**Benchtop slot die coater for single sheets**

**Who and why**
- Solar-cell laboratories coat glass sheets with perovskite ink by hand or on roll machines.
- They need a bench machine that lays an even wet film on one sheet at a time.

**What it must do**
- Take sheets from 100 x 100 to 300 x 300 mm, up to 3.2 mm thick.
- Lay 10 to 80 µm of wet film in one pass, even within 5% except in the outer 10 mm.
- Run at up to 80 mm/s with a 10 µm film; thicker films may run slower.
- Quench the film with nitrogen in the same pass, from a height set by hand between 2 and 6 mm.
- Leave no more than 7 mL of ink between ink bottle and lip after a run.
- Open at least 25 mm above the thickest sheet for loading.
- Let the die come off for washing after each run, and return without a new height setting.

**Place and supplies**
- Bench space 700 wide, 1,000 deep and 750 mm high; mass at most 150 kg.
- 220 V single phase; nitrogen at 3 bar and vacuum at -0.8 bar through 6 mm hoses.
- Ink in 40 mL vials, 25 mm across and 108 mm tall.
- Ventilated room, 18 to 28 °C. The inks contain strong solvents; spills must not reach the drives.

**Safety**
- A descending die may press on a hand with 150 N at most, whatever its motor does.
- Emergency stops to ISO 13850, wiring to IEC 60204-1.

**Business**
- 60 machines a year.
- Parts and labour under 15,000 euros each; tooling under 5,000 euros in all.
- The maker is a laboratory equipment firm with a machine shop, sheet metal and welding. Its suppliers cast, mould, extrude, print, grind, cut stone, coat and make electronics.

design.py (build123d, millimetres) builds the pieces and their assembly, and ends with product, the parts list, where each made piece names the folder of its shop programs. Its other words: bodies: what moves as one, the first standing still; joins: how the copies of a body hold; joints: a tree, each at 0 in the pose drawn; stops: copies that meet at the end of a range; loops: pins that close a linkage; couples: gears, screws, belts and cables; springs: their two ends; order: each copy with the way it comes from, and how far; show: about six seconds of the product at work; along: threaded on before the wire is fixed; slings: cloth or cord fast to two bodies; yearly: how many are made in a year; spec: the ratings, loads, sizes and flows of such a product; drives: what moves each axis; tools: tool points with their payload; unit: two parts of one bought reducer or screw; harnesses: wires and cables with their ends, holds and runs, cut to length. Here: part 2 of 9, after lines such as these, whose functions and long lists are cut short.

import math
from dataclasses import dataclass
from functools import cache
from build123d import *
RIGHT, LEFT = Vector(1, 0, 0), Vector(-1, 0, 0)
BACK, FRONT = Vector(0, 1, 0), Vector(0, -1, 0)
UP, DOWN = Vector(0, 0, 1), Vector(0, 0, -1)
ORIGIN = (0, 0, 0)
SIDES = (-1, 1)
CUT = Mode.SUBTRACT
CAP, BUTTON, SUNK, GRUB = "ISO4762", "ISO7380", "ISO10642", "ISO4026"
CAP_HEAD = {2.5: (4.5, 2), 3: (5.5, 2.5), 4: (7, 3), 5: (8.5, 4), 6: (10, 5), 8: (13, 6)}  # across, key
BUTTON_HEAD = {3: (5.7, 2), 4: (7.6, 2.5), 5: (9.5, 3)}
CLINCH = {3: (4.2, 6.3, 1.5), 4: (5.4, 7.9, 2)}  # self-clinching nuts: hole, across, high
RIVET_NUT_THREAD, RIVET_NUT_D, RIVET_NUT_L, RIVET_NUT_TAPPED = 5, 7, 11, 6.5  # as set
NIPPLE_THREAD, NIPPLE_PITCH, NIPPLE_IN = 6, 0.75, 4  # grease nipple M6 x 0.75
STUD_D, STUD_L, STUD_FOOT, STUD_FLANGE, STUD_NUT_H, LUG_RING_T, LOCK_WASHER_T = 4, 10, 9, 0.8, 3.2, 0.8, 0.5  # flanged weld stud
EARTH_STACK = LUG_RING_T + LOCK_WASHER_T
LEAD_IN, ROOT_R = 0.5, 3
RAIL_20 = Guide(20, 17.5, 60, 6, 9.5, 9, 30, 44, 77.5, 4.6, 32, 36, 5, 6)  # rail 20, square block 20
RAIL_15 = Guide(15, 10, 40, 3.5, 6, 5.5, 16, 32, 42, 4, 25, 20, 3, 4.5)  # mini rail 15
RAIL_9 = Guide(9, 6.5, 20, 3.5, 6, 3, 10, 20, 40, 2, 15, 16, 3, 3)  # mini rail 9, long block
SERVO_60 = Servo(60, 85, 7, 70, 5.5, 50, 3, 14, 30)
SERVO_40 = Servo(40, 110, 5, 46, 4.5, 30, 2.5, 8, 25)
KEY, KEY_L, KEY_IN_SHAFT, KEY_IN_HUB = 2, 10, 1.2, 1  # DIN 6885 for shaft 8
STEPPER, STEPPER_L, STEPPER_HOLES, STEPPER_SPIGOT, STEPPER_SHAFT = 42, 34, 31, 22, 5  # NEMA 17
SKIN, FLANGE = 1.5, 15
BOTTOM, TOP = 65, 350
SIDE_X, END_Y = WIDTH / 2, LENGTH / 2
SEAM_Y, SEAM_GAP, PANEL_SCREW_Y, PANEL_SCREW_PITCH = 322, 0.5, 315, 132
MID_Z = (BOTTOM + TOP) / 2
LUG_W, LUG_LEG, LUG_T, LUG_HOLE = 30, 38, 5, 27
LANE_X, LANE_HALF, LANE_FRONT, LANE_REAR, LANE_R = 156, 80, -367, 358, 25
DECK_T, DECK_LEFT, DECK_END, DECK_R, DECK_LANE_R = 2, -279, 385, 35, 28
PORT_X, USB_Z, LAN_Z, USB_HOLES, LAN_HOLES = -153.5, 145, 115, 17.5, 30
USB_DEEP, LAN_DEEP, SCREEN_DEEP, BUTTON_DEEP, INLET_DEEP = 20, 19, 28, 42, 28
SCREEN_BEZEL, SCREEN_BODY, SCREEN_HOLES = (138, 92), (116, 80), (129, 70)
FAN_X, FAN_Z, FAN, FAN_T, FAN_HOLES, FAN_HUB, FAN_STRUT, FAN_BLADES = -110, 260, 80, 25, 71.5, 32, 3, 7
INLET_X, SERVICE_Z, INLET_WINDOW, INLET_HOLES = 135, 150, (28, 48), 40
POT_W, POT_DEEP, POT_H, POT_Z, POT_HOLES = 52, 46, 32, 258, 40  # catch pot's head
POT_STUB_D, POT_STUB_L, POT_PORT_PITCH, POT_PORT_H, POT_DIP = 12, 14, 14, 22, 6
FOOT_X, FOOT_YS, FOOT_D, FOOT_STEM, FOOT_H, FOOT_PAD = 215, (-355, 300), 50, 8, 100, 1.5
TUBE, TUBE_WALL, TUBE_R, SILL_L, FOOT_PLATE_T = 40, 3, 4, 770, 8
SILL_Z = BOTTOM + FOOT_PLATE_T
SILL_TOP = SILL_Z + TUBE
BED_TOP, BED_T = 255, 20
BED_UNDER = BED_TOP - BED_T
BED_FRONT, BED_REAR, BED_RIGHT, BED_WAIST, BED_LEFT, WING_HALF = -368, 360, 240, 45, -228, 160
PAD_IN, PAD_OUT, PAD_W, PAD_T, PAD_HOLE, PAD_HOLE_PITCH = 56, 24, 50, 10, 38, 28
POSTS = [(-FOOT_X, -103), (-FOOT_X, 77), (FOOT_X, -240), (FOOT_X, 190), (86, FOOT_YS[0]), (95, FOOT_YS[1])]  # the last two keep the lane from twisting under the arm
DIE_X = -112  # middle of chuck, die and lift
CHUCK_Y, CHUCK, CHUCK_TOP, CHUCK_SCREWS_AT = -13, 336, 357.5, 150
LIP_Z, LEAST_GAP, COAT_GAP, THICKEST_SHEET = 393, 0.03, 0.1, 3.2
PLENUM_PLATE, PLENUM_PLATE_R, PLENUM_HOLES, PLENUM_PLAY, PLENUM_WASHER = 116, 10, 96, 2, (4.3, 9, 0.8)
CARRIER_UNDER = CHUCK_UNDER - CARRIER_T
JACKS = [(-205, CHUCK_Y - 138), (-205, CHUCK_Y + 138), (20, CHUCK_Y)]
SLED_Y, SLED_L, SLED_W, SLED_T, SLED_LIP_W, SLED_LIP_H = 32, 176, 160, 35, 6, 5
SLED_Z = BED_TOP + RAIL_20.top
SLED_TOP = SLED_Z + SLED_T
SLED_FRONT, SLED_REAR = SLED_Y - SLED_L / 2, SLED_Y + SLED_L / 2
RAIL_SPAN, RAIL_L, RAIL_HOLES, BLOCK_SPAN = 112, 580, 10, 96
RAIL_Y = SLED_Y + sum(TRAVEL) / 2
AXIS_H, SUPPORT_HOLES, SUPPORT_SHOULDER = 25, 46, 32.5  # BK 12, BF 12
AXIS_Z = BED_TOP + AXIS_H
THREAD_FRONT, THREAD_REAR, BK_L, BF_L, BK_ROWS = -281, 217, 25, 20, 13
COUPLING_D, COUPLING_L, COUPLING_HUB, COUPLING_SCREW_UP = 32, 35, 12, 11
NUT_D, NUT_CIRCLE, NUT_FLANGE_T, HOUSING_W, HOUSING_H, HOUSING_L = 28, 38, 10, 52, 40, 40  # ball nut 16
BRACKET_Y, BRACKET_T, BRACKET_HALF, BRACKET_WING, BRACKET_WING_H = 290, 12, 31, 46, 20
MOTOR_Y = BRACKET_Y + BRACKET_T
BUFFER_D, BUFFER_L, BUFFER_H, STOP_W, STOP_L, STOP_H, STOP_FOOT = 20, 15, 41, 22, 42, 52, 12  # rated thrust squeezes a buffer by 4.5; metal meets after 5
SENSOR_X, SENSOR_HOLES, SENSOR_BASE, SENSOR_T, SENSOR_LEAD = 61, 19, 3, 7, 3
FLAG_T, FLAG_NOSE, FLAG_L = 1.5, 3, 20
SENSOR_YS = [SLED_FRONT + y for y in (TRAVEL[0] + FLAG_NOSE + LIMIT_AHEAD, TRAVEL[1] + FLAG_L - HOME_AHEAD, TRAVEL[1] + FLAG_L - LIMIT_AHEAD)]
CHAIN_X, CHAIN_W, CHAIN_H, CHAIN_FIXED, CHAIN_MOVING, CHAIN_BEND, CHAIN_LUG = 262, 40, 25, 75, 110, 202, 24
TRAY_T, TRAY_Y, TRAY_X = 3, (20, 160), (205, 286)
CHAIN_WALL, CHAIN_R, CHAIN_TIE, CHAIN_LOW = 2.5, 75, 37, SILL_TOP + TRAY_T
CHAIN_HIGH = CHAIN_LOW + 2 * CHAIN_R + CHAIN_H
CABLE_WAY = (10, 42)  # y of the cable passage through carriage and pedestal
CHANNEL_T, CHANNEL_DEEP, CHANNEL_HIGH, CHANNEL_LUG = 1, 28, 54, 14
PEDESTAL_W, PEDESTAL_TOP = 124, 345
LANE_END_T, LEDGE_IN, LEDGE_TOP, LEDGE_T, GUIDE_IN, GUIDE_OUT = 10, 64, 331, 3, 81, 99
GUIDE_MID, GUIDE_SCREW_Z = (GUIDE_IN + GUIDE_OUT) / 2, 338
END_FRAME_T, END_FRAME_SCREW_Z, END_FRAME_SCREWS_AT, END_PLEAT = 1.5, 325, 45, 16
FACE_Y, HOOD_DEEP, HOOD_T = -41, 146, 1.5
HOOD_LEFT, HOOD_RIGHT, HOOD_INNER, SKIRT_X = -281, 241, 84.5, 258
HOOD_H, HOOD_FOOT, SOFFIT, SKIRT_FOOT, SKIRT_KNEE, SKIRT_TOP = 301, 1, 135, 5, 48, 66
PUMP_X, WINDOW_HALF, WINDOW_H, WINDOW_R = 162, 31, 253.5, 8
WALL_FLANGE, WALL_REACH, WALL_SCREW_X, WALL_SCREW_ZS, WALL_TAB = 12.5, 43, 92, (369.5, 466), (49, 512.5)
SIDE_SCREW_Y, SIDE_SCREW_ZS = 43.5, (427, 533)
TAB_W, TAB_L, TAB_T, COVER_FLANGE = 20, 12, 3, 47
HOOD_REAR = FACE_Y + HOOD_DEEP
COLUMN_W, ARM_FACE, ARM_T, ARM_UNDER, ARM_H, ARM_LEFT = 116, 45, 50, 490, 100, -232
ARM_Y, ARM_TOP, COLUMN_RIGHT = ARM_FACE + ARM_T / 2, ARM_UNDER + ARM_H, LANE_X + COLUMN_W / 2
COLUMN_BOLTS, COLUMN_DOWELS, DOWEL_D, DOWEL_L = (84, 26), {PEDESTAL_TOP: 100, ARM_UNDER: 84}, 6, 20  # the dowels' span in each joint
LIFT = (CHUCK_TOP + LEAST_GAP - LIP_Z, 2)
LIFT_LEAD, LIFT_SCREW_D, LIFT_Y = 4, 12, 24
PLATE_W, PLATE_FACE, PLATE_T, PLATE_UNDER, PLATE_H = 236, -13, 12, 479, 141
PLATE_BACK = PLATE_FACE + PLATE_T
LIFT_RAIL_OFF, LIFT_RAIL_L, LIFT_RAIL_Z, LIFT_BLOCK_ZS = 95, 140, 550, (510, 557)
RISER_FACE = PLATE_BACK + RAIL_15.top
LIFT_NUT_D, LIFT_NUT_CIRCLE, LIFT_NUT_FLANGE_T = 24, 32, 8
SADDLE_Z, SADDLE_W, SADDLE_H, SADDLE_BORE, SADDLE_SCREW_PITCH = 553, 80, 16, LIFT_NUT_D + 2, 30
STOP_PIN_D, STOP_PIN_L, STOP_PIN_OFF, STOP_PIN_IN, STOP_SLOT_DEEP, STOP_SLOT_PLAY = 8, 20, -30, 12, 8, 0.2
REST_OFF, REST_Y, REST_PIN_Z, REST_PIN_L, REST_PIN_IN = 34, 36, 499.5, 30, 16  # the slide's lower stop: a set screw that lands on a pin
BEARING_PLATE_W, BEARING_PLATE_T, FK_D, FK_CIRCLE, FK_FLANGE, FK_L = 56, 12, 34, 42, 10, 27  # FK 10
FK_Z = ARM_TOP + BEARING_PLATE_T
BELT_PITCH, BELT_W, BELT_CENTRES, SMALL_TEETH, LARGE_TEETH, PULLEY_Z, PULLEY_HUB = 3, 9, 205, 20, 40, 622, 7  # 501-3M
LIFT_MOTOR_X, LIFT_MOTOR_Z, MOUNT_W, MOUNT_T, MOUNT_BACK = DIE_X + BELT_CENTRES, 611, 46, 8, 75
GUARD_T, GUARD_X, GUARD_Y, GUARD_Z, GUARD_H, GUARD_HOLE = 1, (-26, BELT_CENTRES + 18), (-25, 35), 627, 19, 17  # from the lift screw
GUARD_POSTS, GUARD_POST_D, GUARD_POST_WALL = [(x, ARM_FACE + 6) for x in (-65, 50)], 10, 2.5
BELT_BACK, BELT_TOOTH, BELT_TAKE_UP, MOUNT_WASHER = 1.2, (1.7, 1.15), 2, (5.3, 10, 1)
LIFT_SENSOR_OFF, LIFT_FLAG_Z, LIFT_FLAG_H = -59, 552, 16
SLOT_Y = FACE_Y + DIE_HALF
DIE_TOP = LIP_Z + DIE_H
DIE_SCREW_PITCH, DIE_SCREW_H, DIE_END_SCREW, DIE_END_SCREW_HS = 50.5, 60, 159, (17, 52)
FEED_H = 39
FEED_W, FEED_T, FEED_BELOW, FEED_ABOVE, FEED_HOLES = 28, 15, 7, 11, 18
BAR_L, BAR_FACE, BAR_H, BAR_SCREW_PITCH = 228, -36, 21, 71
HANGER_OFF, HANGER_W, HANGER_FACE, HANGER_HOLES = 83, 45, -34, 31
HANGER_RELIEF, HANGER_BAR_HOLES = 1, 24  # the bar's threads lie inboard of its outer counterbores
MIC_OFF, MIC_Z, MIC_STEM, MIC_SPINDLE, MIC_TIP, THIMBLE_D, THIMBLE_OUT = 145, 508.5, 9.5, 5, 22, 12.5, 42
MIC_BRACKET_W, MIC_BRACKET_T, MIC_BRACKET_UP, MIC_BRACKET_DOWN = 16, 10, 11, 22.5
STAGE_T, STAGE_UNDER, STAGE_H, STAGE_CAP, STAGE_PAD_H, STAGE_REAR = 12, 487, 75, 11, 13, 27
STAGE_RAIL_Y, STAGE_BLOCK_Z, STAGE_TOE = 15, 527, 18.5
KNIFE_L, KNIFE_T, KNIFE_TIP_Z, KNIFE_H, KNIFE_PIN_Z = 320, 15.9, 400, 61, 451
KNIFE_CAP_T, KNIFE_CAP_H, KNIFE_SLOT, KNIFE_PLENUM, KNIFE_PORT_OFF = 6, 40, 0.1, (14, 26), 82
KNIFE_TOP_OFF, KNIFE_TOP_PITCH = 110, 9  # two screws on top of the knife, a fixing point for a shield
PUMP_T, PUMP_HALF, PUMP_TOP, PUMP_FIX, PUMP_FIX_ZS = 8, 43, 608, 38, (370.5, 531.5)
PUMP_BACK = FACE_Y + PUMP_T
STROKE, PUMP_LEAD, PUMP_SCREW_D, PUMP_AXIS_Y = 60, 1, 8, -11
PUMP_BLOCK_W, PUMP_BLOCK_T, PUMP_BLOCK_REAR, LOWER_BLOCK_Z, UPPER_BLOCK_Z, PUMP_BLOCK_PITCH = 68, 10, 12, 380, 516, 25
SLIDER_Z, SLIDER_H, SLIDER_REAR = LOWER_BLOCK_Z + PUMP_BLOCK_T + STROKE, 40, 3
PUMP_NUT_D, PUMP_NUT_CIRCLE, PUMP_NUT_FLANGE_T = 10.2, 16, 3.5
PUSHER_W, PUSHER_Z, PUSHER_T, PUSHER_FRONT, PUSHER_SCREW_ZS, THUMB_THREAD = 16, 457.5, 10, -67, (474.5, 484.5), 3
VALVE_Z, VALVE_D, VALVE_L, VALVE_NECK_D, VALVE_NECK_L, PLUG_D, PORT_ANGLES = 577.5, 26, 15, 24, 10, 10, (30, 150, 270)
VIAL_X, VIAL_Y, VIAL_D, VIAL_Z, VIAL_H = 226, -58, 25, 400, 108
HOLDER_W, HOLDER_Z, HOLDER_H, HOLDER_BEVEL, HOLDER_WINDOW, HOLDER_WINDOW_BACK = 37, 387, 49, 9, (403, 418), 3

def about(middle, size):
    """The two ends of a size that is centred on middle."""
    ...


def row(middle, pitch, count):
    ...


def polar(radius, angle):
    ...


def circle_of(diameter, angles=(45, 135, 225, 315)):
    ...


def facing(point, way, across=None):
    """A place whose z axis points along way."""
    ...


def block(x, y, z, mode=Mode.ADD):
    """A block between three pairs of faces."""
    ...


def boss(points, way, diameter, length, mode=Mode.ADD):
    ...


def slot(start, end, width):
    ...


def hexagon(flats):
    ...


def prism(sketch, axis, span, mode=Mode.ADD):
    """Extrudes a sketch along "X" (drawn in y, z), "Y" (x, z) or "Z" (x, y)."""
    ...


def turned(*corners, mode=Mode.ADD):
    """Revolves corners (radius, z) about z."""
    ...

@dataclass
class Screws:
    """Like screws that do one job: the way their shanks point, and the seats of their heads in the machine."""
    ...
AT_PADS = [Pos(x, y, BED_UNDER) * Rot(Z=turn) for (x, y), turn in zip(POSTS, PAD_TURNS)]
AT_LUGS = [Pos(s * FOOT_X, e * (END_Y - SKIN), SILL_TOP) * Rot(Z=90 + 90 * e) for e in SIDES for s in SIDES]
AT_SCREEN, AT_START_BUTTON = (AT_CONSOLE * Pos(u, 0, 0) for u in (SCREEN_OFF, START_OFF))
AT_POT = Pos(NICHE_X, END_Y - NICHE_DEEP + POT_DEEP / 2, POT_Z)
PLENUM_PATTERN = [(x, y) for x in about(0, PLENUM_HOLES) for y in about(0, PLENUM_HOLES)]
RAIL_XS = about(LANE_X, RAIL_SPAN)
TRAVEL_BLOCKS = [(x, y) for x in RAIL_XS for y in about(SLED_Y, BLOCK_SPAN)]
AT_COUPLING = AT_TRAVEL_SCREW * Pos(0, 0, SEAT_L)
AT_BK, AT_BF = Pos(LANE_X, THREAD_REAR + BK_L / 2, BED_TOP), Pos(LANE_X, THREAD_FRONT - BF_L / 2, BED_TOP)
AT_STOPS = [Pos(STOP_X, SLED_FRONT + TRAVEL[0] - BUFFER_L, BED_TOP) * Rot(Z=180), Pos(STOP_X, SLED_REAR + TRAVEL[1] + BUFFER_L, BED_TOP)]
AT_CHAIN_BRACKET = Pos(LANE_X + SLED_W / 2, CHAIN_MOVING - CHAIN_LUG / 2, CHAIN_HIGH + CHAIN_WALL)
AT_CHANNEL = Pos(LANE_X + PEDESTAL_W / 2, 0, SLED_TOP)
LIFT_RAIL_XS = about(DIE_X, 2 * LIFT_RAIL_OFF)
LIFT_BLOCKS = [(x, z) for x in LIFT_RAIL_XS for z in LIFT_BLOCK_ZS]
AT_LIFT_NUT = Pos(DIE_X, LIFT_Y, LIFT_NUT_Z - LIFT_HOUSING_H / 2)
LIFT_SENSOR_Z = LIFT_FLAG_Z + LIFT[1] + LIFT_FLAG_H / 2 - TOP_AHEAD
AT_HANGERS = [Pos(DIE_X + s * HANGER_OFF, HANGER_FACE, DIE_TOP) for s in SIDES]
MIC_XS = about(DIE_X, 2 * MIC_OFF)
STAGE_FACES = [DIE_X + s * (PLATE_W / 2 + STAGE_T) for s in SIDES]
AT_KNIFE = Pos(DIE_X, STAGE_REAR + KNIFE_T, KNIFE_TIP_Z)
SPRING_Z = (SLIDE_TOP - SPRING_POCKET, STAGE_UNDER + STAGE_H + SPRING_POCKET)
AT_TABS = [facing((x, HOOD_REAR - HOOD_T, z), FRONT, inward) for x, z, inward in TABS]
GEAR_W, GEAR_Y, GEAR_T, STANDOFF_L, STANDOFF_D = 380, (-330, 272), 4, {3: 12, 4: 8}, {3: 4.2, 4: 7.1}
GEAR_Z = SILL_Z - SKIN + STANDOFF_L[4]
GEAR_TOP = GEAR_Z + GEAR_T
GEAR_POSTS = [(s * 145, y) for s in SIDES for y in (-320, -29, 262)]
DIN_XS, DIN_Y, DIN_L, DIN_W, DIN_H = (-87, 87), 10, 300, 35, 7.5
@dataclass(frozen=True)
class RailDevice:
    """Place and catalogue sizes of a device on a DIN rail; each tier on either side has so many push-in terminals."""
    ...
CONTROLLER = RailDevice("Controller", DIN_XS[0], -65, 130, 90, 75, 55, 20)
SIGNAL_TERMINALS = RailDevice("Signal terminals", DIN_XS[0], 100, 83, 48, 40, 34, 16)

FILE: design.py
CONTACTOR = RailDevice("Contactor", DIN_XS[1], -25, 45, 58, 57, 45, 6)
BREAKER = RailDevice("Breaker", DIN_XS[1], 40, 36, 85, 70, 45, 2)
MAINS_TERMINALS = RailDevice("Mains terminals", DIN_XS[1], 112, 75, 48, 40, 34, 12)
END_STOP_W, END_STOP_L, END_STOP_H = 8, 44, 30
AT_END_STOPS = [strip.at * Pos(0, y) for strip in (SIGNAL_TERMINALS, MAINS_TERMINALS) for y in about(0, strip.wide + END_STOP_W)]
SERVO_DRIVES, SERVO_DRIVE_HOLES, SERVO_DRIVE_H, STRIP_UP, FOOT_OUT = [(-105, -225), (-45, -225)], 150, 120, 8, 6
STEPPER_DRIVES, STEPPER_DRIVE_HOLES, STEPPER_DRIVE_H = [(45, -225), (90, -225)], 79, 55
MOUTHS = {**{f"pluggable 5.08 {poles}": (5.08 * poles, 15, 8) for poles in (3, 5)}, **{f"pluggable 3.81 {poles}": (3.81 * poles + 0.8, 11, 6) for poles in (2, 4, 5, 6, 7, 9)},
          "USB-C": (8.4, 2.6, 6.5), "RJ45": (11.9, 6.9, 12)}


def drive_sockets(holes, high, in_ends, on_top):
    """Kind and mouth of each socket of a drive: those in its ends by their height, those on top by their place along it."""
    return {**{name: (by, facing(way * (holes / 2 - FOOT_OUT) + (2.5, 0, z), way, UP)) for name, way, z, by in in_ends},
            **{name: (by, facing((0, y, high + STRIP_UP), UP, BACK)) for name, y, by in on_top}}


SERVO_SOCKETS = drive_sockets(SERVO_DRIVE_HOLES, SERVO_DRIVE_H, [("mains", FRONT, 100, "pluggable 5.08 3"), ("logic", BACK, 50, "pluggable 3.81 5"), ("pulses", BACK, 100, "pluggable 3.81 6")],
                              [("motor", 10, "pluggable 5.08 5"), ("encoder", -20, "pluggable 3.81 5"), ("brake", -39, "pluggable 3.81 2")])
STEPPER_SOCKETS = drive_sockets(STEPPER_DRIVE_HOLES, STEPPER_DRIVE_H, [("supply", BACK, 14, "pluggable 3.81 2"), ("pulses", BACK, 39, "pluggable 3.81 7")],
                                [("motor", -21, "pluggable 3.81 5"), ("encoder", 13, "pluggable 3.81 9")])
CONTROLLER_SOCKETS = {name: (by, facing((x, y, CONTROLLER.high), UP, along)) for name, x, y, along, by in (
    ("travel", -15, -15, RIGHT, "pluggable 3.81 6"), ("lift", 17, -15, RIGHT, "pluggable 3.81 6"), ("network", -15, 18, RIGHT, "RJ45"), ("usb", 8, 18, RIGHT, "USB-C"),
    ("screen", -23, 48, BACK, "pluggable 3.81 5"))}
SCREEN_SOCKET = ("pluggable 3.81 5", Pos(-40, -28, SCREEN_DEEP) * Rot(Z=90))
BUTTON_SOCKET = ("pluggable 3.81 4", Pos(0, 0, BUTTON_DEEP))
DUCT_W, DUCT_H, DUCT_WALL, DUCT_FLOOR, DUCT_BEAD, DUCT_HOLE_IN = 25, 60, 1.5, 2, 0.6, 30
DUCT_SLOT, DUCT_PITCH, DUCT_SILL = 10, 20, 10
DUCT_XS, DUCT_REAR, LONG_DUCT, SHORT_DUCT = row(0, DIN_XS[1] - DIN_XS[0], 3), 170, 460, 240
DUCTS = dict(zip(("Long duct-1", "Short duct-1", "Long duct-2"), (LONG_DUCT, SHORT_DUCT, LONG_DUCT)))  # signals, 24 V, mains
AT_DUCTS = [Pos(x, DUCT_REAR, GEAR_TOP) for x in DUCT_XS]
FILTER_AT, FILTER_HOLES, FILTER_W, FILTER_H = (95, 222), 75, 50, 30
AT_FILTER_BLOCK = Pos(*FILTER_AT, GEAR_TOP + FILTER_H)
FILTER_BLADES, INLET_BLADES = {"load": (-16, 2), "earth": (0, 1), "line": (16, 2)}, {"earth": (14, 1), "line": (-14, 2)}  # place of each row, and its tabs
GAS_VALVES, GAS_VALVE_HOLES, GAS_VALVE_W, VALVE_INLET, VALVE_OUTLET = {"nitrogen": (35, 225), "vacuum": (0, 225)}, 56, 20, Vector(0, 22, 30), Vector(0, -14, 50)
CORE_Y, CORE_D, CORE_L, CORE_LIFT, GAS_SEAT_Z, ORIFICE, COIL_H = 9, 9, 30, 1.5, 35, 2.5, 30
VALVE_VENT = Vector(0, CORE_Y, VALVE_OUTLET.Z + COIL_H + 4)
AT_GAS_VALVES = [Pos(x, y, GEAR_TOP) for x, y in GAS_VALVES.values()]
AT_CORES = [at * Pos(0, CORE_Y, GAS_SEAT_Z) for at in AT_GAS_VALVES]
BOARD_AT, BOARD, BOARD_HOLES, BOARD_HOLE, BOARD_T, BOARD_R = (-80, 215), (100, 70), (92, 62), 3.2, 1.6, 2
BOARD_PATTERN = [(x, y) for x in row(0, BOARD_HOLES[0] / 2, 3) for y in about(0, BOARD_HOLES[1])]
BOARD_POSTS = [(BOARD_AT[0] + x, BOARD_AT[1] + y) for x, y in BOARD_PATTERN]
BOARD_INPUTS = ("front limit", "travel home", "rear limit", "lip touch", "lift home", "pump home")  # J3 to J8
BOARD_OUTPUTS = {"nitrogen valve": 4, "vacuum valve": 4, "fan": 2}  # J9 to J11, watts
AT_BOARD = Pos(*BOARD_AT, GEAR_Z + STANDOFF_L[3])

# ---------------------------------------------------------------- tie mounts: a face's normal, then place and way of each bundle
TIE_H, TIE_FOOT, TIE_HOLE = 6, 2, 10
TIES = {
    "Bed": (DOWN, {"travel 1": ((15, -156, BED_UNDER), polar(1, 25)), **{f"travel {k + 2}": ((134, y, BED_UNDER), BACK) for k, y in enumerate(row(80, 116, 4))},
                   "lift": ((75, -230, BED_UNDER), RIGHT), "data 2": ((-140, -130, BED_UNDER), BACK),
                   "screen cable": ((-176, 35, BED_UNDER), LEFT), "stop loop": ((25, 95, BED_UNDER), polar(1, 50))}),
    "Bed top": (UP, {**{f"sensors {k + 1}": ((SENSOR_X - 9, y, BED_TOP), FRONT) for k, y in enumerate(row(-110, 135, 3))}, "sensors 4": ((-20, 112, BED_TOP), LEFT),
                     "sensors 5": ((-138, 138, BED_TOP), BACK)}),
    "Frame": (UP, {"sill": ((FOOT_X + 5, -70, SILL_TOP), BACK), "chain foot": ((CHAIN_X, CHAIN_FIXED - CHAIN_TIE, CHAIN_LOW), BACK)}),
    "Gear plate": (UP, {"mains rear": ((DUCT_XS[2], 215, GEAR_TOP), BACK), "mains front 1": ((115, -312, GEAR_TOP), LEFT), "mains front 2": ((30, -312, GEAR_TOP), LEFT),
                        "24 V": ((DUCT_XS[1], -105, GEAR_TOP), FRONT)}),
    "Column": (FRONT, {"column 1": ((203, ARM_FACE, 385), UP), "column 2": ((203, ARM_FACE, 450), UP), "arm": ((170, ARM_FACE, 512), LEFT),
                       "column 3": ((203, ARM_FACE, 568), UP), "pump cable": ((135, ARM_FACE, 425), DOWN)}),
    "Arm top": (UP, {**{f"arm top {k + 1}": ((x, ARM_FACE + ARM_T - 6, ARM_TOP), LEFT) for k, x in enumerate(row(42, -112, 3))},
                     "arm top 4": ((DIE_X + LIFT_SENSOR_OFF - 3, ARM_FACE + 6, ARM_TOP), FRONT)}),
    "Pump": (BACK, {f"pump plate {k + 1}": ((x, PUMP_BACK, 538), LEFT) for k, x in enumerate((182, 140))}),
}
AT_TIES = {name: facing(point, normal, way) for normal, mounts in TIES.values() for name, (point, way) in mounts.items()}
STICK_ON, STICK_ONS = 19, {  # where no hole is drilled: the copy under each, its place, the face's normal and the bundle's way
    "mains inlet": ("Cross tube-2", (140, FOOT_YS[1], SILL_TOP), UP, BACK), "mains front 3": ("Cross tube-1", (-55, FOOT_YS[0] + 5, SILL_TOP), UP, LEFT),
    "console": ("Post-1", (-FOOT_X + 5, POSTS[0][1] - TUBE / 2, 175), FRONT, UP), "post": ("Post-4", (FOOT_X - 5, POSTS[3][1] - TUBE / 2, 160), FRONT, LEFT),
    "bed earth": ("Post-4", (FOOT_X, POSTS[3][1] + TUBE / 2, 185), BACK, UP), "tray": ("Chain tray-1", (FOOT_X + 3, 55, CHAIN_LOW), UP, BACK),
    "fan": ("Cross tube-2", (-70, FOOT_YS[1] + 5, SILL_TOP), UP, FRONT),
    "inlet lead": ("Post-6", (POSTS[5][0] + TUBE / 2, POSTS[5][1], 165), RIGHT, FRONT)}
AT_STICK_ONS = {name: facing(*place) for name, (_, *place) in STICK_ONS.items()}
LADDER_T, LADDER_W, LADDER_FOOT, LADDER_H, RUNG_PITCH, RUNG_SLOT = 2, 20, 15, 92, 10, (8, 3)
TIE_BRACKETS = {  # on the gear plate: place, the bundle's heading in degrees, and the height of the rung that it is tied to
    "data 1": ((-134, -245), 90, 80), "sensors 6": ((-135, 212), 90, 80), "valve pulses": ((47, -141), -30, 50), "drives": ((152, -170), 55, 80),
    "gas": ((95, 176), 180, 80), "sensors 7": ((-25, 176), 180, 80)}
AT_TIE_BRACKETS = {name: Pos(*place, GEAR_TOP) * Rot(Z=heading) for name, (place, heading, _) in TIE_BRACKETS.items()}

# ---------------------------------------------------------------- earth studs: the copy that each is welded to, its place and way, and the way its wire leaves
STUDS = {
    "frame": ("Sill-2", (FOOT_X, 270, SILL_TOP), UP, LEFT),
    "Floor pan bond": ("Cross tube-2", (130, FOOT_YS[1] + TUBE / 2, 100), BACK, RIGHT), "Floor pan": ("Floor pan-1", (130, 365, SILL_Z), UP, RIGHT),
    "Front wrap bond": ("Cross tube-1", (150, FOOT_YS[0], SILL_TOP), UP, LEFT), "Front wrap": ("Front wrap-1", (150, SKIN - END_Y, SERVICE_Z), BACK, LEFT),
    "Rear wrap bond": ("Cross tube-2", (-150, FOOT_YS[1], SILL_TOP), UP, RIGHT), "Rear wrap": ("Rear wrap-1", (-150, END_Y - SKIN, SERVICE_Z), FRONT, RIGHT),
    "Left panel bond": ("Sill-1", (-FOOT_X, 250, SILL_TOP), UP, FRONT), "Left panel": ("Left panel-1", (SKIN - SIDE_X, 250, SERVICE_Z), RIGHT, FRONT),
    "Right panel bond": ("Sill-2", (FOOT_X, -285, SILL_TOP), UP, FRONT), "Right panel": ("Right panel-1", (SIDE_X - SKIN, -285, SERVICE_Z), LEFT, FRONT),
    "Gear plate": ("Gear plate-1", (145, 235, GEAR_TOP), UP, BACK), "0 V": ("Gear plate-1", (-140, 65, GEAR_TOP), UP, BACK),
    "Hood band": ("Hood band-1", (HOOD_RIGHT - HOOD_T, 88, 455), LEFT, DOWN),
    "Deck bond": ("Rear top-1", (-140, 368, TOP - SKIN), DOWN, FRONT), "Deck": ("Deck-1", (-200, 340, TOP), DOWN, FRONT),
    "Rear cover bond": ("Hood band-1", (-232, 70, TOP + HOOD_H - HOOD_T), DOWN, RIGHT), "Rear cover": ("Rear cover-1", (-250, HOOD_REAR - HOOD_T, 615), FRONT, RIGHT),
    "Inner wall bond": ("Hood face-1", (108, FACE_Y + HOOD_T, 400), BACK, UP), "Inner wall": ("Inner wall-1", (HOOD_INNER + HOOD_T, 0, 400), RIGHT, UP),
}
HOOD_STUDS = ("Hood band", "Rear cover bond", "Rear cover", "Inner wall bond", "Inner wall")
ALUMINIUM_STUDS = ["Gear plate", "0 V", "Deck"]
STEEL_STUDS = [name for name in STUDS if name not in ALUMINIUM_STUDS]
AT_STUDS = {name: facing(point, way, wire) for name, (_, point, way, wire) in STUDS.items()}

# ---------------------------------------------------------------- screws
# Screws of the drives and of all that moves, the spring plugs too, go in with medium thread locker, save the die's and the earth screws; it is listed as no join
PAN_SCREWS = Screws("Pan screw", BUTTON, RIVET_NUT_THREAD, 12, UP, [(s * FOOT_X, y, SILL_Z - SKIN) for s in SIDES for y in row(-30, 280, 3)])
LUG_SCREWS = Screws("Lug screw", CAP, RIVET_NUT_THREAD, 16, DOWN, [(at * Pos(0, LUG_HOLE, LUG_T)).position for at in AT_LUGS])
AT_RIVET_NUTS = [facing(Vector(seat) + screws.way * grip, -screws.way) for screws, grip in ((PAN_SCREWS, SKIN), (LUG_SCREWS, LUG_T)) for seat in screws.seats]
RIGHT_PANEL_SCREWS, LEFT_PANEL_SCREWS = (
    Screws(f"{hand} panel screw", BUTTON, 4, 8, LEFT * s, [(s * SIDE_X, e * PANEL_SCREW_Y, z) for e in SIDES for z in row(MID_Z, PANEL_SCREW_PITCH, 3)])
    for hand, s in (("Right", 1), ("Left", -1)))
RIM_SCREWS = Screws("Rim screw", SUNK, 3, 8, DOWN, [(LANE_X + GUIDE_MID, e * PANEL_SCREW_Y, TOP) for e in SIDES])
DECK_NUTS = [p for e in SIDES for p in ((-268, e * 337), (-217, e * 377), (35, e * 377), *((x, CHUCK_Y + e * 176) for x in (-267, -211, 43)))]
DECK_SCREWS = Screws("Deck screw", BUTTON, 4, 8, DOWN, [(x, y, TOP + DECK_T) for x, y in (*DECK_NUTS, *((LANE_X - GUIDE_MID - 2, y) for y in about(CHUCK_Y, 148)))])
SOCKET_SCREWS = Screws("Socket screw", BUTTON, 3, 8, BACK, [(x, -END_Y, z) for z, holes in ((USB_Z, USB_HOLES), (LAN_Z, LAN_HOLES)) for x in about(PORT_X, holes)])
FAN_SCREWS = Screws("Fan screw", BUTTON, 4, 10, FRONT, [(x, END_Y, z) for x in about(FAN_X, FAN_HOLES) for z in about(FAN_Z, FAN_HOLES)])
INLET_SCREWS = Screws("Inlet screw", BUTTON, 3, 8, FRONT, [(x, END_Y + 2, SERVICE_Z) for x in about(INLET_X, INLET_HOLES)])
POT_THREADS = [(x, -POT_DEEP / 2, POT_PORT_H) for x in about(0, POT_HOLES)]
POT_SCREWS = Screws("Catch pot screw", BUTTON, 4, 12, BACK, [AT_POT.position + mouth + FRONT * SKIN for mouth in POT_THREADS])
SCREEN_POSTS = [(u, v) for u in about(0, SCREEN_HOLES[0]) for v in about(0, SCREEN_HOLES[1])]
SCREEN_SCREWS = Screws("Screen screw", BUTTON, 3, 6, LEFT, [(AT_SCREEN * Pos(u, v, SKIN)).position for u, v in SCREEN_POSTS])
GEAR_SCREWS = Screws("Gear plate screw", BUTTON, 4, 10, DOWN, [(x, y, GEAR_TOP) for x, y in GEAR_POSTS])
DIN_SCREWS = Screws("DIN rail screw", BUTTON, 4, 6, DOWN, [(x, y, GEAR_TOP + 1) for x in DIN_XS for y in about(DIN_Y, DIN_L - 20)])
DEVICE_SCREWS = Screws("Device screw", BUTTON, 4, 8, DOWN, [
    (x, y, GEAR_TOP + 2) for places, holes in ((SERVO_DRIVES, SERVO_DRIVE_HOLES), (STEPPER_DRIVES, STEPPER_DRIVE_HOLES), ([FILTER_AT], FILTER_HOLES), (GAS_VALVES.values(), GAS_VALVE_HOLES))
    for x, middle in places for y in about(middle, holes)])
DUCT_SCREWS = Screws("Duct screw", BUTTON, 4, 8, DOWN, [at.position + (0, y, DUCT_FLOOR) for at, long in zip(AT_DUCTS, DUCTS.values()) for y in (-DUCT_HOLE_IN, DUCT_HOLE_IN - long)])
TIE_BRACKET_SCREWS = Screws("Tie bracket screw", BUTTON, 3, 6, DOWN, [(at * Pos(x, TIE_HOLE, LADDER_T)).position for at in AT_TIE_BRACKETS.values() for x in about(0, LADDER_W / 2)])
BOARD_SCREWS = Screws("Board screw", BUTTON, 3, 6, DOWN, [(x, y, AT_BOARD.position.Z + BOARD_T) for x, y in BOARD_POSTS])

BED_SCREWS = Screws("Bed screw", CAP, 8, 20, DOWN, [(at * Pos(-PAD_HOLE, y, 10)).position for at in AT_PADS for y in about(0, PAD_HOLE_PITCH)])
JACK_SCREWS = Screws("Jack screw", CAP, 8, 80, UP, [(x, y, BED_UNDER) for x, y in JACKS])
PLENUM_SCREWS = Screws("Plenum screw", CAP, 4, 25, UP, [(DIE_X + x, CHUCK_Y + y, CARRIER_UNDER - PLENUM_WASHER[2]) for x, y in PLENUM_PATTERN])
RAIL_SCREWS = Screws("Rail screw", CAP, 5, 20, DOWN, [(x, y, BED_TOP + RAIL_20.seat) for x in RAIL_XS for y in row(RAIL_Y, RAIL_20.pitch, RAIL_HOLES)])
BLOCK_SCREWS = Screws("Block screw", CAP, 5, 25, DOWN, [(u, v, SLED_Z + 20) for x, y in TRAVEL_BLOCKS for u in about(x, RAIL_20.across) for v in about(y, RAIL_20.along)])
SUPPORT_SCREWS = Screws("Support screw", CAP, 6, 40, DOWN, [
    (x, y, BED_TOP + SUPPORT_SHOULDER - 1.5) for y in (*about(AT_BK.position.Y, BK_ROWS), AT_BF.position.Y) for x in about(LANE_X, SUPPORT_HOLES)])
TRAVEL_NUT_SCREWS = Screws("Travel nut screw", CAP, 5, 20, BACK, [
    (LANE_X + u, -HOUSING_L / 2 - NUT_FLANGE_T, AXIS_Z + v) for u, v in circle_of(NUT_CIRCLE, (0, 45, 135, 180, 225, 315))])
HOUSING_SCREWS = Screws("Housing screw", CAP, 5, 20, DOWN, [(x, y, AXIS_Z + HOUSING_H / 2 + 12) for x in about(LANE_X, 40) for y in about(0, 24)])
BRACKET_SCREWS = Screws("Motor bracket screw", CAP, 6, 30, DOWN, [(x, BRACKET_Y + BRACKET_T / 2, BED_TOP + BRACKET_WING_H) for x in about(LANE_X, 80)])
TRAVEL_MOTOR_SCREWS = Screws("Travel motor screw", CAP, 5, 16, FRONT, [(LANE_X + u, MOTOR_Y + SERVO_60.flange, AXIS_Z + v) for u, v in circle_of(SERVO_60.circle)])
COUPLING_SCREWS = Screws("Coupling screw", CAP, 3, 12, LEFT, [AT_COUPLING.position + (5, y, COUPLING_SCREW_UP) for y in (5, COUPLING_L - 5)])
STOP_SCREWS = Screws("Stop block screw", CAP, 5, 20, DOWN, [(at * Pos(0, y, STOP_FOOT)).position for at in AT_STOPS for y in (22, 35)])
TRAVEL_SENSOR_SCREWS = Screws("Travel sensor screw", CAP, 3, 8, DOWN, [(x, y, BED_TOP + SENSOR_BASE) for y in SENSOR_YS for x in about(SENSOR_X, SENSOR_HOLES)])
TRAVEL_FLAG_SCREWS = Screws("Travel flag screw", BUTTON, 3, 8, BACK, [(SENSOR_X + x, SLED_FRONT - FLAG_T, SLED_Z + 9) for x in (31, 45)])
CHAIN_BRACKET_SCREWS = Screws("Chain bracket screw", BUTTON, 4, 10, LEFT, [(LANE_X + SLED_W / 2 + TRAY_T, y, SLED_Z + 24) for y in about(AT_CHAIN_BRACKET.position.Y, 24)])
CHANNEL_SCREWS = Screws("Cable channel screw", BUTTON, 3, 8, DOWN, [(AT_CHANNEL * Pos(x, CABLE_WAY[1] + CHANNEL_LUG / 2, CHANNEL_T)).position for x in (5.5, 13.5)])
CHAIN_FOOT_SCREWS = Screws("Chain foot screw", BUTTON, 3, 6, DOWN, [(x, CHAIN_FIXED - CHAIN_LUG / 2, CHAIN_LOW + CHAIN_WALL) for x in about(CHAIN_X, 20)])
CHAIN_HEAD_SCREWS = Screws("Chain head screw", SUNK, 3, 6, UP, [(x, CHAIN_MOVING - CHAIN_LUG / 2, CHAIN_HIGH) for x in about(CHAIN_X, 20)])
FRONT_END_SCREWS, REAR_END_SCREWS = (
    Screws(f"{end} lane end screw", CAP, 5, 20, way, [(LANE_X + s * x, y - way.Y * LANE_END_T, z) for x, z in ((60, BED_UNDER + BED_T / 2), (GUIDE_MID, GUIDE_SCREW_Z)) for s in SIDES])
    for end, y, way in (("Front", BED_FRONT, BACK), ("Rear", BED_REAR, FRONT)))
BELLOWS_FORE_SCREWS, BELLOWS_AFT_SCREWS = (
    Screws(f"Bellows {end} screw", BUTTON, 3, 8, way, [(LANE_X + s * END_FRAME_SCREWS_AT, y - way.Y * END_FRAME_T, END_FRAME_SCREW_Z) for y in faces for s in SIDES])
    for end, faces, way in (("fore", (BED_FRONT, SLED_REAR), FRONT), ("aft", (SLED_FRONT, BED_REAR), BACK)))

PEDESTAL_SCREWS = Screws("Pedestal screw", CAP, 8, 30, DOWN, [(x, SLED_Y + y, SLED_TOP + 16) for x in about(LANE_X, 104) for y in (-48, 76)])
COLUMN_PATTERN = [(x, y) for x in about(LANE_X, COLUMN_BOLTS[0]) for y in about(ARM_Y, COLUMN_BOLTS[1])]
COLUMN_SCREWS = Screws("Column screw", CAP, 8, 30, UP, [(x, y, PEDESTAL_TOP - 15) for x, y in COLUMN_PATTERN])
ARM_SCREWS = Screws("Arm screw", CAP, 8, 80, DOWN, [(x, y, ARM_UNDER + 64) for x, y in COLUMN_PATTERN])
RISER_SCREWS = Screws("Riser screw", CAP, 6, 50, FRONT, [(x, ARM_FACE + 38, z) for x, z in LIFT_BLOCKS])
LIFT_BLOCK_SCREWS = Screws("Lift block screw", CAP, 3, 25, FRONT, [(u, RISER_FACE + 21.5, v) for x, z in LIFT_BLOCKS for u in about(x, RAIL_15.across) for v in about(z, RAIL_15.along)])

LIFT_RAIL_SCREWS = Screws("Lift rail screw", CAP, 3, 12, FRONT, [(x, PLATE_BACK + RAIL_15.seat, z) for x in LIFT_RAIL_XS for z in row(LIFT_RAIL_Z, RAIL_15.pitch, 4)])
SADDLE_SCREWS = Screws("Saddle screw", CAP, 5, 14, BACK, [(x, PLATE_FACE + 5.5, SADDLE_Z) for x in row(DIE_X, SADDLE_SCREW_PITCH, 3)])
REST_SCREWS = Screws("Lift stop screw", GRUB, 5, 30, DOWN, [(DIE_X + REST_OFF, REST_Y, REST_PIN_Z + STOP_PIN_D / 2 - LIFT[0] + 30)])  # set with a foil under the lip
LIFT_NUT_SCREWS = Screws("Lift nut screw", CAP, 4, 16, UP, [(DIE_X + u, LIFT_Y + v, AT_LIFT_NUT.position.Z - LIFT_NUT_FLANGE_T) for u, v in circle_of(LIFT_NUT_CIRCLE)])
BEARING_PLATE_SCREWS = Screws("Bearing plate screw", CAP, 6, 16, DOWN, [(x, y, ARM_TOP + 5.5) for x in about(DIE_X, 36) for y in about(ARM_Y, 28)])
FK_SCREWS = Screws("Lift bearing screw", CAP, 4, 16, DOWN, [(DIE_X + u, LIFT_Y + v, FK_Z + 6) for u, v in circle_of(FK_CIRCLE)])
MOUNT_SCREWS = Screws("Motor mount screw", CAP, 5, 40, DOWN, [(x, ARM_FACE + 18, LIFT_MOTOR_Z + MOUNT_T + MOUNT_WASHER[2]) for x in about(LIFT_MOTOR_X - 4, 22)])
LIFT_MOTOR_SCREWS = Screws("Lift motor screw", CAP, 4, 12, UP, [(LIFT_MOTOR_X + u, LIFT_Y + v, LIFT_MOTOR_Z - SERVO_40.flange) for u, v in circle_of(SERVO_40.circle)])
PULLEY_SCREWS = Screws("Pulley set screw", GRUB, 3, 4, BACK, [(x, LIFT_Y - 7.5, PULLEY_Z + PULLEY_HUB / 2) for x in (DIE_X, LIFT_MOTOR_X)])
GUARD_SCREWS = Screws("Belt guard screw", CAP, 4, 45, DOWN, [(x, y, GUARD_Z + GUARD_T) for x, y in GUARD_POSTS])
LIFT_SENSOR_SCREWS = Screws("Lift sensor screw", CAP, 3, 8, BACK, [(x, ARM_FACE - SENSOR_BASE, LIFT_SENSOR_Z) for x in about(DIE_X + LIFT_SENSOR_OFF, SENSOR_HOLES)])
LIFT_FLAG_SCREWS = Screws("Lift flag screw", BUTTON, 3, 8, FRONT, [(DIE_X + LIFT_SENSOR_OFF - 10, PLATE_BACK + FLAG_T, z) for z in about(LIFT_FLAG_Z, 8)])

DIE_PATTERN = [*((x, DIE_SCREW_H) for x in row(0, DIE_SCREW_PITCH, 6)), *((s * DIE_END_SCREW, h) for s in SIDES for h in DIE_END_SCREW_HS)]
DIE_SCREWS = Screws("Die screw", CAP, 6, 25, BACK, [(DIE_X + x, FACE_Y + 6.5, LIP_Z + h) for x, h in DIE_PATTERN])
FEED_SCREWS = Screws("Inlet block screw", CAP, 4, 16, BACK, [(x, FACE_Y - FEED_T + 4.5, LIP_Z + FEED_H) for x in about(DIE_X, FEED_HOLES)])
HANGER_XS, HANGER_BAR_XS = ([x for at in AT_HANGERS for x in about(at.position.X, holes)] for holes in (HANGER_HOLES, HANGER_BAR_HOLES))
HANGER_DIE_SCREWS = Screws("Hanger die screw", CAP, 5, 20, DOWN, [(x, SLOT_Y + 14, DIE_TOP + 10) for x in HANGER_XS])
HANGER_BAR_SCREWS = Screws("Hanger bar screw", CAP, 5, 20, UP, [(x, (BAR_FACE + PLATE_FACE) / 2, PLATE_UNDER - 10) for x in HANGER_BAR_XS])
BAR_SCREWS = Screws("Die bar screw", CAP, 8, 25, BACK, [(x, BAR_FACE + 9, PLATE_UNDER + BAR_H / 2) for x in row(DIE_X, BAR_SCREW_PITCH, 4)])

HANDS = (("Left", -1), ("Right", 1))
STAGE_SCREWS = [Screws(f"{hand} stage screw", CAP, 4, 16, LEFT * s, [(DIE_X + s * (PLATE_W / 2 + 7.5), PLATE_FACE + PLATE_T / 2, z) for z in (530, 555)]) for hand, s in HANDS]
STAGE_RAIL_SCREWS = [Screws(f"{hand} stage rail screw", CAP, 3, 8, LEFT * s, [
    (x + s * RAIL_9.seat, STAGE_RAIL_Y, z) for z in row(STAGE_UNDER + STAGE_H / 2, RAIL_9.pitch, 4)]) for (hand, s), x in zip(HANDS, STAGE_FACES)]
SLIDE_SCREWS = [Screws(f"{hand} slide screw", CAP, 3, 8, LEFT * s, [
    (x + s * (RAIL_9.top + 5.5), y, z) for y in about(STAGE_RAIL_Y, RAIL_9.across) for z in about(STAGE_BLOCK_Z, RAIL_9.along)]) for (hand, s), x in zip(HANDS, STAGE_FACES)]
MIC_BRACKET_SCREWS = Screws("Micrometer bracket screw", CAP, 2.5, 12, BACK, [(u, FACE_Y + 3, STAGE_UNDER + 5) for x in MIC_XS for u in about(x, 8)])
MIC_SET_SCREWS = Screws("Micrometer set screw", GRUB, 3, 6, UP, [(x, FACE_Y + MIC_BRACKET_T / 2, MIC_Z - MIC_STEM / 2 - 6) for x in MIC_XS])
SPRING_PLUGS = Screws("Spring plug", GRUB, 8, 8, DOWN, [(x, STAGE_RAIL_Y, SPRING_Z[1] + 8) for x in MIC_XS])
KNIFE_SCREWS = Screws("Knife screw", CAP, 4, 12, FRONT, [(x, STAGE_REAR + KNIFE_T + KNIFE_CAP_T, KNIFE_TIP_Z + 33) for x in row(DIE_X, 50, 7)])
KNIFE_TOP_SCREWS = Screws("Knife top screw", CAP, 4, 8, DOWN, [AT_KNIFE.position + (x, -KNIFE_T / 2, KNIFE_H) for x in about(KNIFE_TOP_OFF, KNIFE_TOP_PITCH)])

PUMP_FOOT_SCREWS = Screws("Pump foot screw", CAP, 4, 25, UP, [(x, FACE_Y + PUMP_T / 2, PEDESTAL_TOP - 17) for x in about(PUMP_X, 44)])
PUMP_BLOCK_SCREWS = Screws("Pump block screw", CAP, 3, 10, BACK, [(x, FACE_Y + 3, z + PUMP_BLOCK_T / 2) for z in (LOWER_BLOCK_Z, UPPER_BLOCK_Z) for x in row(PUMP_X, PUMP_BLOCK_PITCH, 3)])
PUMP_MOTOR_SCREWS = Screws("Pump motor screw", CAP, 3, 10, DOWN, [(x, y, LOWER_BLOCK_Z + 6.5) for x in about(PUMP_X, STEPPER_HOLES) for y in about(PUMP_AXIS_Y, STEPPER_HOLES)])
PUMP_NUT_SCREWS = Screws("Pump nut screw", CAP, 3, 10, DOWN, [(PUMP_X + u, PUMP_AXIS_Y + v, SLIDER_Z + SLIDER_H + PUMP_NUT_FLANGE_T) for u, v in circle_of(PUMP_NUT_CIRCLE, (0, 180))])
PUSHER_SCREWS = Screws("Plunger arm screw", CAP, 4, 12, BACK, [(PUMP_X, FACE_Y + 4, z) for z in PUSHER_SCREW_ZS])
PUMP_SENSOR_SCREWS = Screws("Pump sensor screw", CAP, 3, 8, FRONT, [(x, PUMP_BLOCK_REAR + SENSOR_BASE, UPPER_BLOCK_Z + PUMP_BLOCK_T / 2) for x in about(PUMP_X, SENSOR_HOLES)])
PUMP_FLAG_SCREWS = Screws("Pump flag screw", BUTTON, 3, 6, FRONT, [(PUMP_X - 10, SLIDER_REAR + FLAG_T, SLIDER_Z + SLIDER_H - z) for z in (16, 26)])
VALVE_SCREWS = Screws("Valve screw", CAP, 3, 10, FRONT, [(x, FACE_Y + 2.5, VALVE_Z) for x in about(PUMP_X, 17)])
VALVE_MOTOR_SCREWS = Screws("Valve motor screw", CAP, 3, 8, BACK, [(PUMP_X + s * STEPPER_HOLES / 2, FACE_Y + 3, VALVE_Z - s * STEPPER_HOLES / 2) for s in SIDES])

FACE_SCREWS = Screws("Face screw", BUTTON, 4, 8, BACK, [(PUMP_X + s * PUMP_FIX, FACE_Y, z) for s in SIDES for z in PUMP_FIX_ZS])
WALL_SCREWS = Screws("Inner wall screw", BUTTON, 3, 6, BACK, [(x, FACE_Y, z) for x, z in (*((WALL_SCREW_X, z) for z in WALL_SCREW_ZS), WALL_TAB)])
HOOD_SIDE_SCREWS = Screws("Hood side screw", BUTTON, 4, 10, LEFT, [(HOOD_RIGHT, SIDE_SCREW_Y, z) for z in SIDE_SCREW_ZS])
SPACER_SCREWS = Screws("Spacer screw", CAP, 4, 20, LEFT, [(COLUMN_RIGHT + 14, SIDE_SCREW_Y + y, z) for z in SIDE_SCREW_ZS for y in (11, 26)])
COVER_SCREWS = Screws("Rear cover screw", BUTTON, 3, 6, FRONT, [*((at * Pos(TAB_L / 2, 0, -HOOD_T)).position for at in AT_TABS), *((WALL_SCREW_X, HOOD_REAR, z) for z in WALL_SCREW_ZS)])
STAY_SCREWS = Screws("Hood stay screw", BUTTON, 5, 20, FRONT, [(ARM_LEFT + 10, HOOD_REAR, z) for z in about(ARM_UNDER + ARM_H / 2, ARM_H - 20)])  # hold the hood's free end
HOLDER_SCREWS = Screws("Vial holder screw", BUTTON, 4, 12, FRONT, [(x, FACE_Y + HOOD_T, HOLDER_Z + 6) for x in about(VIAL_X, 16)])
BED_EARTH_SCREWS = Screws("Bed earth screw", CAP, 4, 8, UP, [(FOOT_X + 10, 255, BED_UNDER - EARTH_STACK)])
COLUMN_EARTH_SCREWS = Screws("Column earth screw", CAP, 4, 10, LEFT, [(COLUMN_RIGHT + EARTH_STACK, y, z) for y, z in ((62, 400), (84, 370))])
AT_LOCK_WASHERS = [*(at * Pos(0, 0, STUD_FLANGE + STUD_NUT_H + LUG_RING_T) for at in AT_STUDS.values()),
                   *(facing(seat, screws.way) for screws in (BED_EARTH_SCREWS, COLUMN_EARTH_SCREWS) for seat in screws.seats)]
BED_TIE_SCREWS, BED_TOP_TIE_SCREWS, FRAME_TIE_SCREWS, GEAR_TIE_SCREWS, COLUMN_TIE_SCREWS, ARM_TIE_SCREWS, PUMP_TIE_SCREWS = TIE_SCREWS = [
    Screws(f"{host} tie screw", BUTTON, 3, 6, -normal, [(AT_TIES[name] * Pos(0, TIE_HOLE, TIE_FOOT)).position for name in mounts]) for host, (normal, mounts) in TIES.items()]

SCREWS = [
    PAN_SCREWS, LUG_SCREWS, RIGHT_PANEL_SCREWS, LEFT_PANEL_SCREWS, RIM_SCREWS, DECK_SCREWS, SOCKET_SCREWS, FAN_SCREWS, INLET_SCREWS, POT_SCREWS, SCREEN_SCREWS,
    GEAR_SCREWS, DIN_SCREWS, DEVICE_SCREWS, DUCT_SCREWS, TIE_BRACKET_SCREWS, BOARD_SCREWS, BED_SCREWS, JACK_SCREWS, PLENUM_SCREWS, RAIL_SCREWS, BLOCK_SCREWS, SUPPORT_SCREWS,
    TRAVEL_NUT_SCREWS, HOUSING_SCREWS, BRACKET_SCREWS, TRAVEL_MOTOR_SCREWS, COUPLING_SCREWS, STOP_SCREWS, TRAVEL_SENSOR_SCREWS, TRAVEL_FLAG_SCREWS, CHAIN_BRACKET_SCREWS,
    CHANNEL_SCREWS, CHAIN_FOOT_SCREWS, CHAIN_HEAD_SCREWS, FRONT_END_SCREWS, REAR_END_SCREWS, BELLOWS_FORE_SCREWS, BELLOWS_AFT_SCREWS, PEDESTAL_SCREWS, COLUMN_SCREWS,
    ARM_SCREWS, RISER_SCREWS, LIFT_BLOCK_SCREWS, LIFT_RAIL_SCREWS, SADDLE_SCREWS, REST_SCREWS, LIFT_NUT_SCREWS, BEARING_PLATE_SCREWS, FK_SCREWS, MOUNT_SCREWS,
    LIFT_MOTOR_SCREWS, PULLEY_SCREWS, GUARD_SCREWS, LIFT_SENSOR_SCREWS, LIFT_FLAG_SCREWS, DIE_SCREWS, FEED_SCREWS, HANGER_DIE_SCREWS, HANGER_BAR_SCREWS, BAR_SCREWS,
    *STAGE_SCREWS, *STAGE_RAIL_SCREWS, *SLIDE_SCREWS, MIC_BRACKET_SCREWS, MIC_SET_SCREWS, SPRING_PLUGS, KNIFE_SCREWS, KNIFE_TOP_SCREWS, PUMP_FOOT_SCREWS, PUMP_BLOCK_SCREWS,
    PUMP_MOTOR_SCREWS, PUMP_NUT_SCREWS, PUSHER_SCREWS, PUMP_SENSOR_SCREWS, PUMP_FLAG_SCREWS, VALVE_SCREWS, VALVE_MOTOR_SCREWS, FACE_SCREWS, WALL_SCREWS,
    HOOD_SIDE_SCREWS, SPACER_SCREWS, COVER_SCREWS, STAY_SCREWS, HOLDER_SCREWS, BED_EARTH_SCREWS, COLUMN_EARTH_SCREWS, *TIE_SCREWS]


# ================================================================ standard parts
@cache
def make_screw(standard, d, length):
    r, lead = d / 2, min(0.12 * d, 0.6)
    shank = [(0, -length), (r - lead, -length), (r, lead - length)]
    with BuildPart() as screw:
        if standard == CAP:
            (head, key), top = CAP_HEAD[d], d
            turned(*shank, (r, 0), (head / 2, 0), (head / 2, 0.9 * top), (0.45 * head, top), (0, top))
        elif standard == BUTTON:
            (head, key), top = BUTTON_HEAD[d], 0.55 * d
            with BuildSketch(Plane.XZ):
                with BuildLine():
                    Polyline((0.62 * key, top), (0, top), *shank, (r, 0), (head / 2, 0), (head / 2, 0.15 * top))
                    RadiusArc((0.62 * key, top), (head / 2, 0.15 * top), 0.55 * head)
                make_face()
            revolve(axis=Axis.Z)
        elif standard == SUNK:
            key, top = BUTTON_HEAD[d][1], 0
            turned(*shank, (r, -0.62 * d), (1.12 * d, 0), (0, 0))
        else:
            key, top = d / 2, 0
            turned(*shank, (r, 0), (0, 0))
        prism(hexagon(key), "Z", (top - d * (0.55 if standard == CAP else 0.35), top), CUT)
    return screw.part


@cache
def make_nut(d, flats, height):
    with BuildPart() as nut:
        prism(hexagon(flats), "Z", (0, height))
        turned((d / 2, 0), (flats / 2 - 0.2, 0), (0.6 * flats, 0.08 * flats), (0.6 * flats, height - 0.08 * flats), (flats / 2 - 0.2, height), (d / 2, height), mode=Mode.INTERSECT)
    return nut.part


@cache
def make_clinch_nut(d):
    hole, across, high = CLINCH[d]
    with BuildPart() as nut:
        turned((d / 2, -0.9), (hole / 2, -0.9), (hole / 2, 0), (across / 2, 0), (across / 2, high), (d / 2, high))
    return nut.part


@cache
def make_rivet_nut():
    """Its shank is upset behind the tube's wall."""
    r, inside, bulge, plain = RIVET_NUT_D / 2, RIVET_NUT_THREAD / 2, -TUBE_WALL - 1.2, RIVET_NUT_TAPPED - RIVET_NUT_L
    with BuildPart() as nut:
        turned((r + LEAD_IN, 0), (r, -LEAD_IN), (r, -TUBE_WALL), (r + 1, -TUBE_WALL), (r + 1, bulge), (r, bulge), (r, -RIVET_NUT_L),
               (inside, -RIVET_NUT_L), (inside, plain), (inside + 0.4, plain), (inside + 0.4, 0))
    return nut.part


@cache
def make_earth_stud():
    with BuildPart() as stud:
        turned((0, 0), (STUD_FOOT / 2, 0), (STUD_FOOT / 2, STUD_FLANGE), (STUD_D / 2, STUD_FLANGE), (STUD_D / 2, STUD_L), (0, STUD_L))
    return stud.part


@cache
def make_lock_washer():
    with BuildPart() as washer:
        with BuildSketch():
            Circle(STUD_D)
            Circle(STUD_D / 2 + 0.15, mode=CUT)
            with PolarLocations(STUD_D, 8):
                Rectangle(2, 1.2, mode=CUT)
        extrude(amount=LOCK_WASHER_T)
    return washer.part


@cache
def make_grease_nipple():
    with BuildPart() as nipple:
        turned((0, -NIPPLE_IN), (NIPPLE_THREAD / 2, -NIPPLE_IN), (NIPPLE_THREAD / 2, 3), (2.3, 4), (2.3, 5), (3.4, 6.5, 1), (2, 9), (0, 9))
        prism(hexagon(7), "Z", (0, 3))
    return nipple.part


def make_angled_nipple():
    neck = 10
    with BuildPart() as nipple:
        boss([ORIGIN], DOWN, NIPPLE_THREAD, NIPPLE_IN)
        block(about(0, 9), about(0, 9), (0, neck + 4.5))
        add(facing((4, 0, neck), RIGHT) * make_grease_nipple())
    return nipple.part


def key_shape(z, mode=Mode.ADD):
    """A parallel key, or its seat in a shaft of 8."""
    floor = SERVO_40.shaft / 2 - KEY_IN_SHAFT
    prism(slot(*((0, v) for v in about(z, KEY_L - KEY)), KEY), "Y", (floor, floor + KEY), mode)


@cache
def make_key():
    with BuildPart() as key:
        key_shape(0)
    return key.part
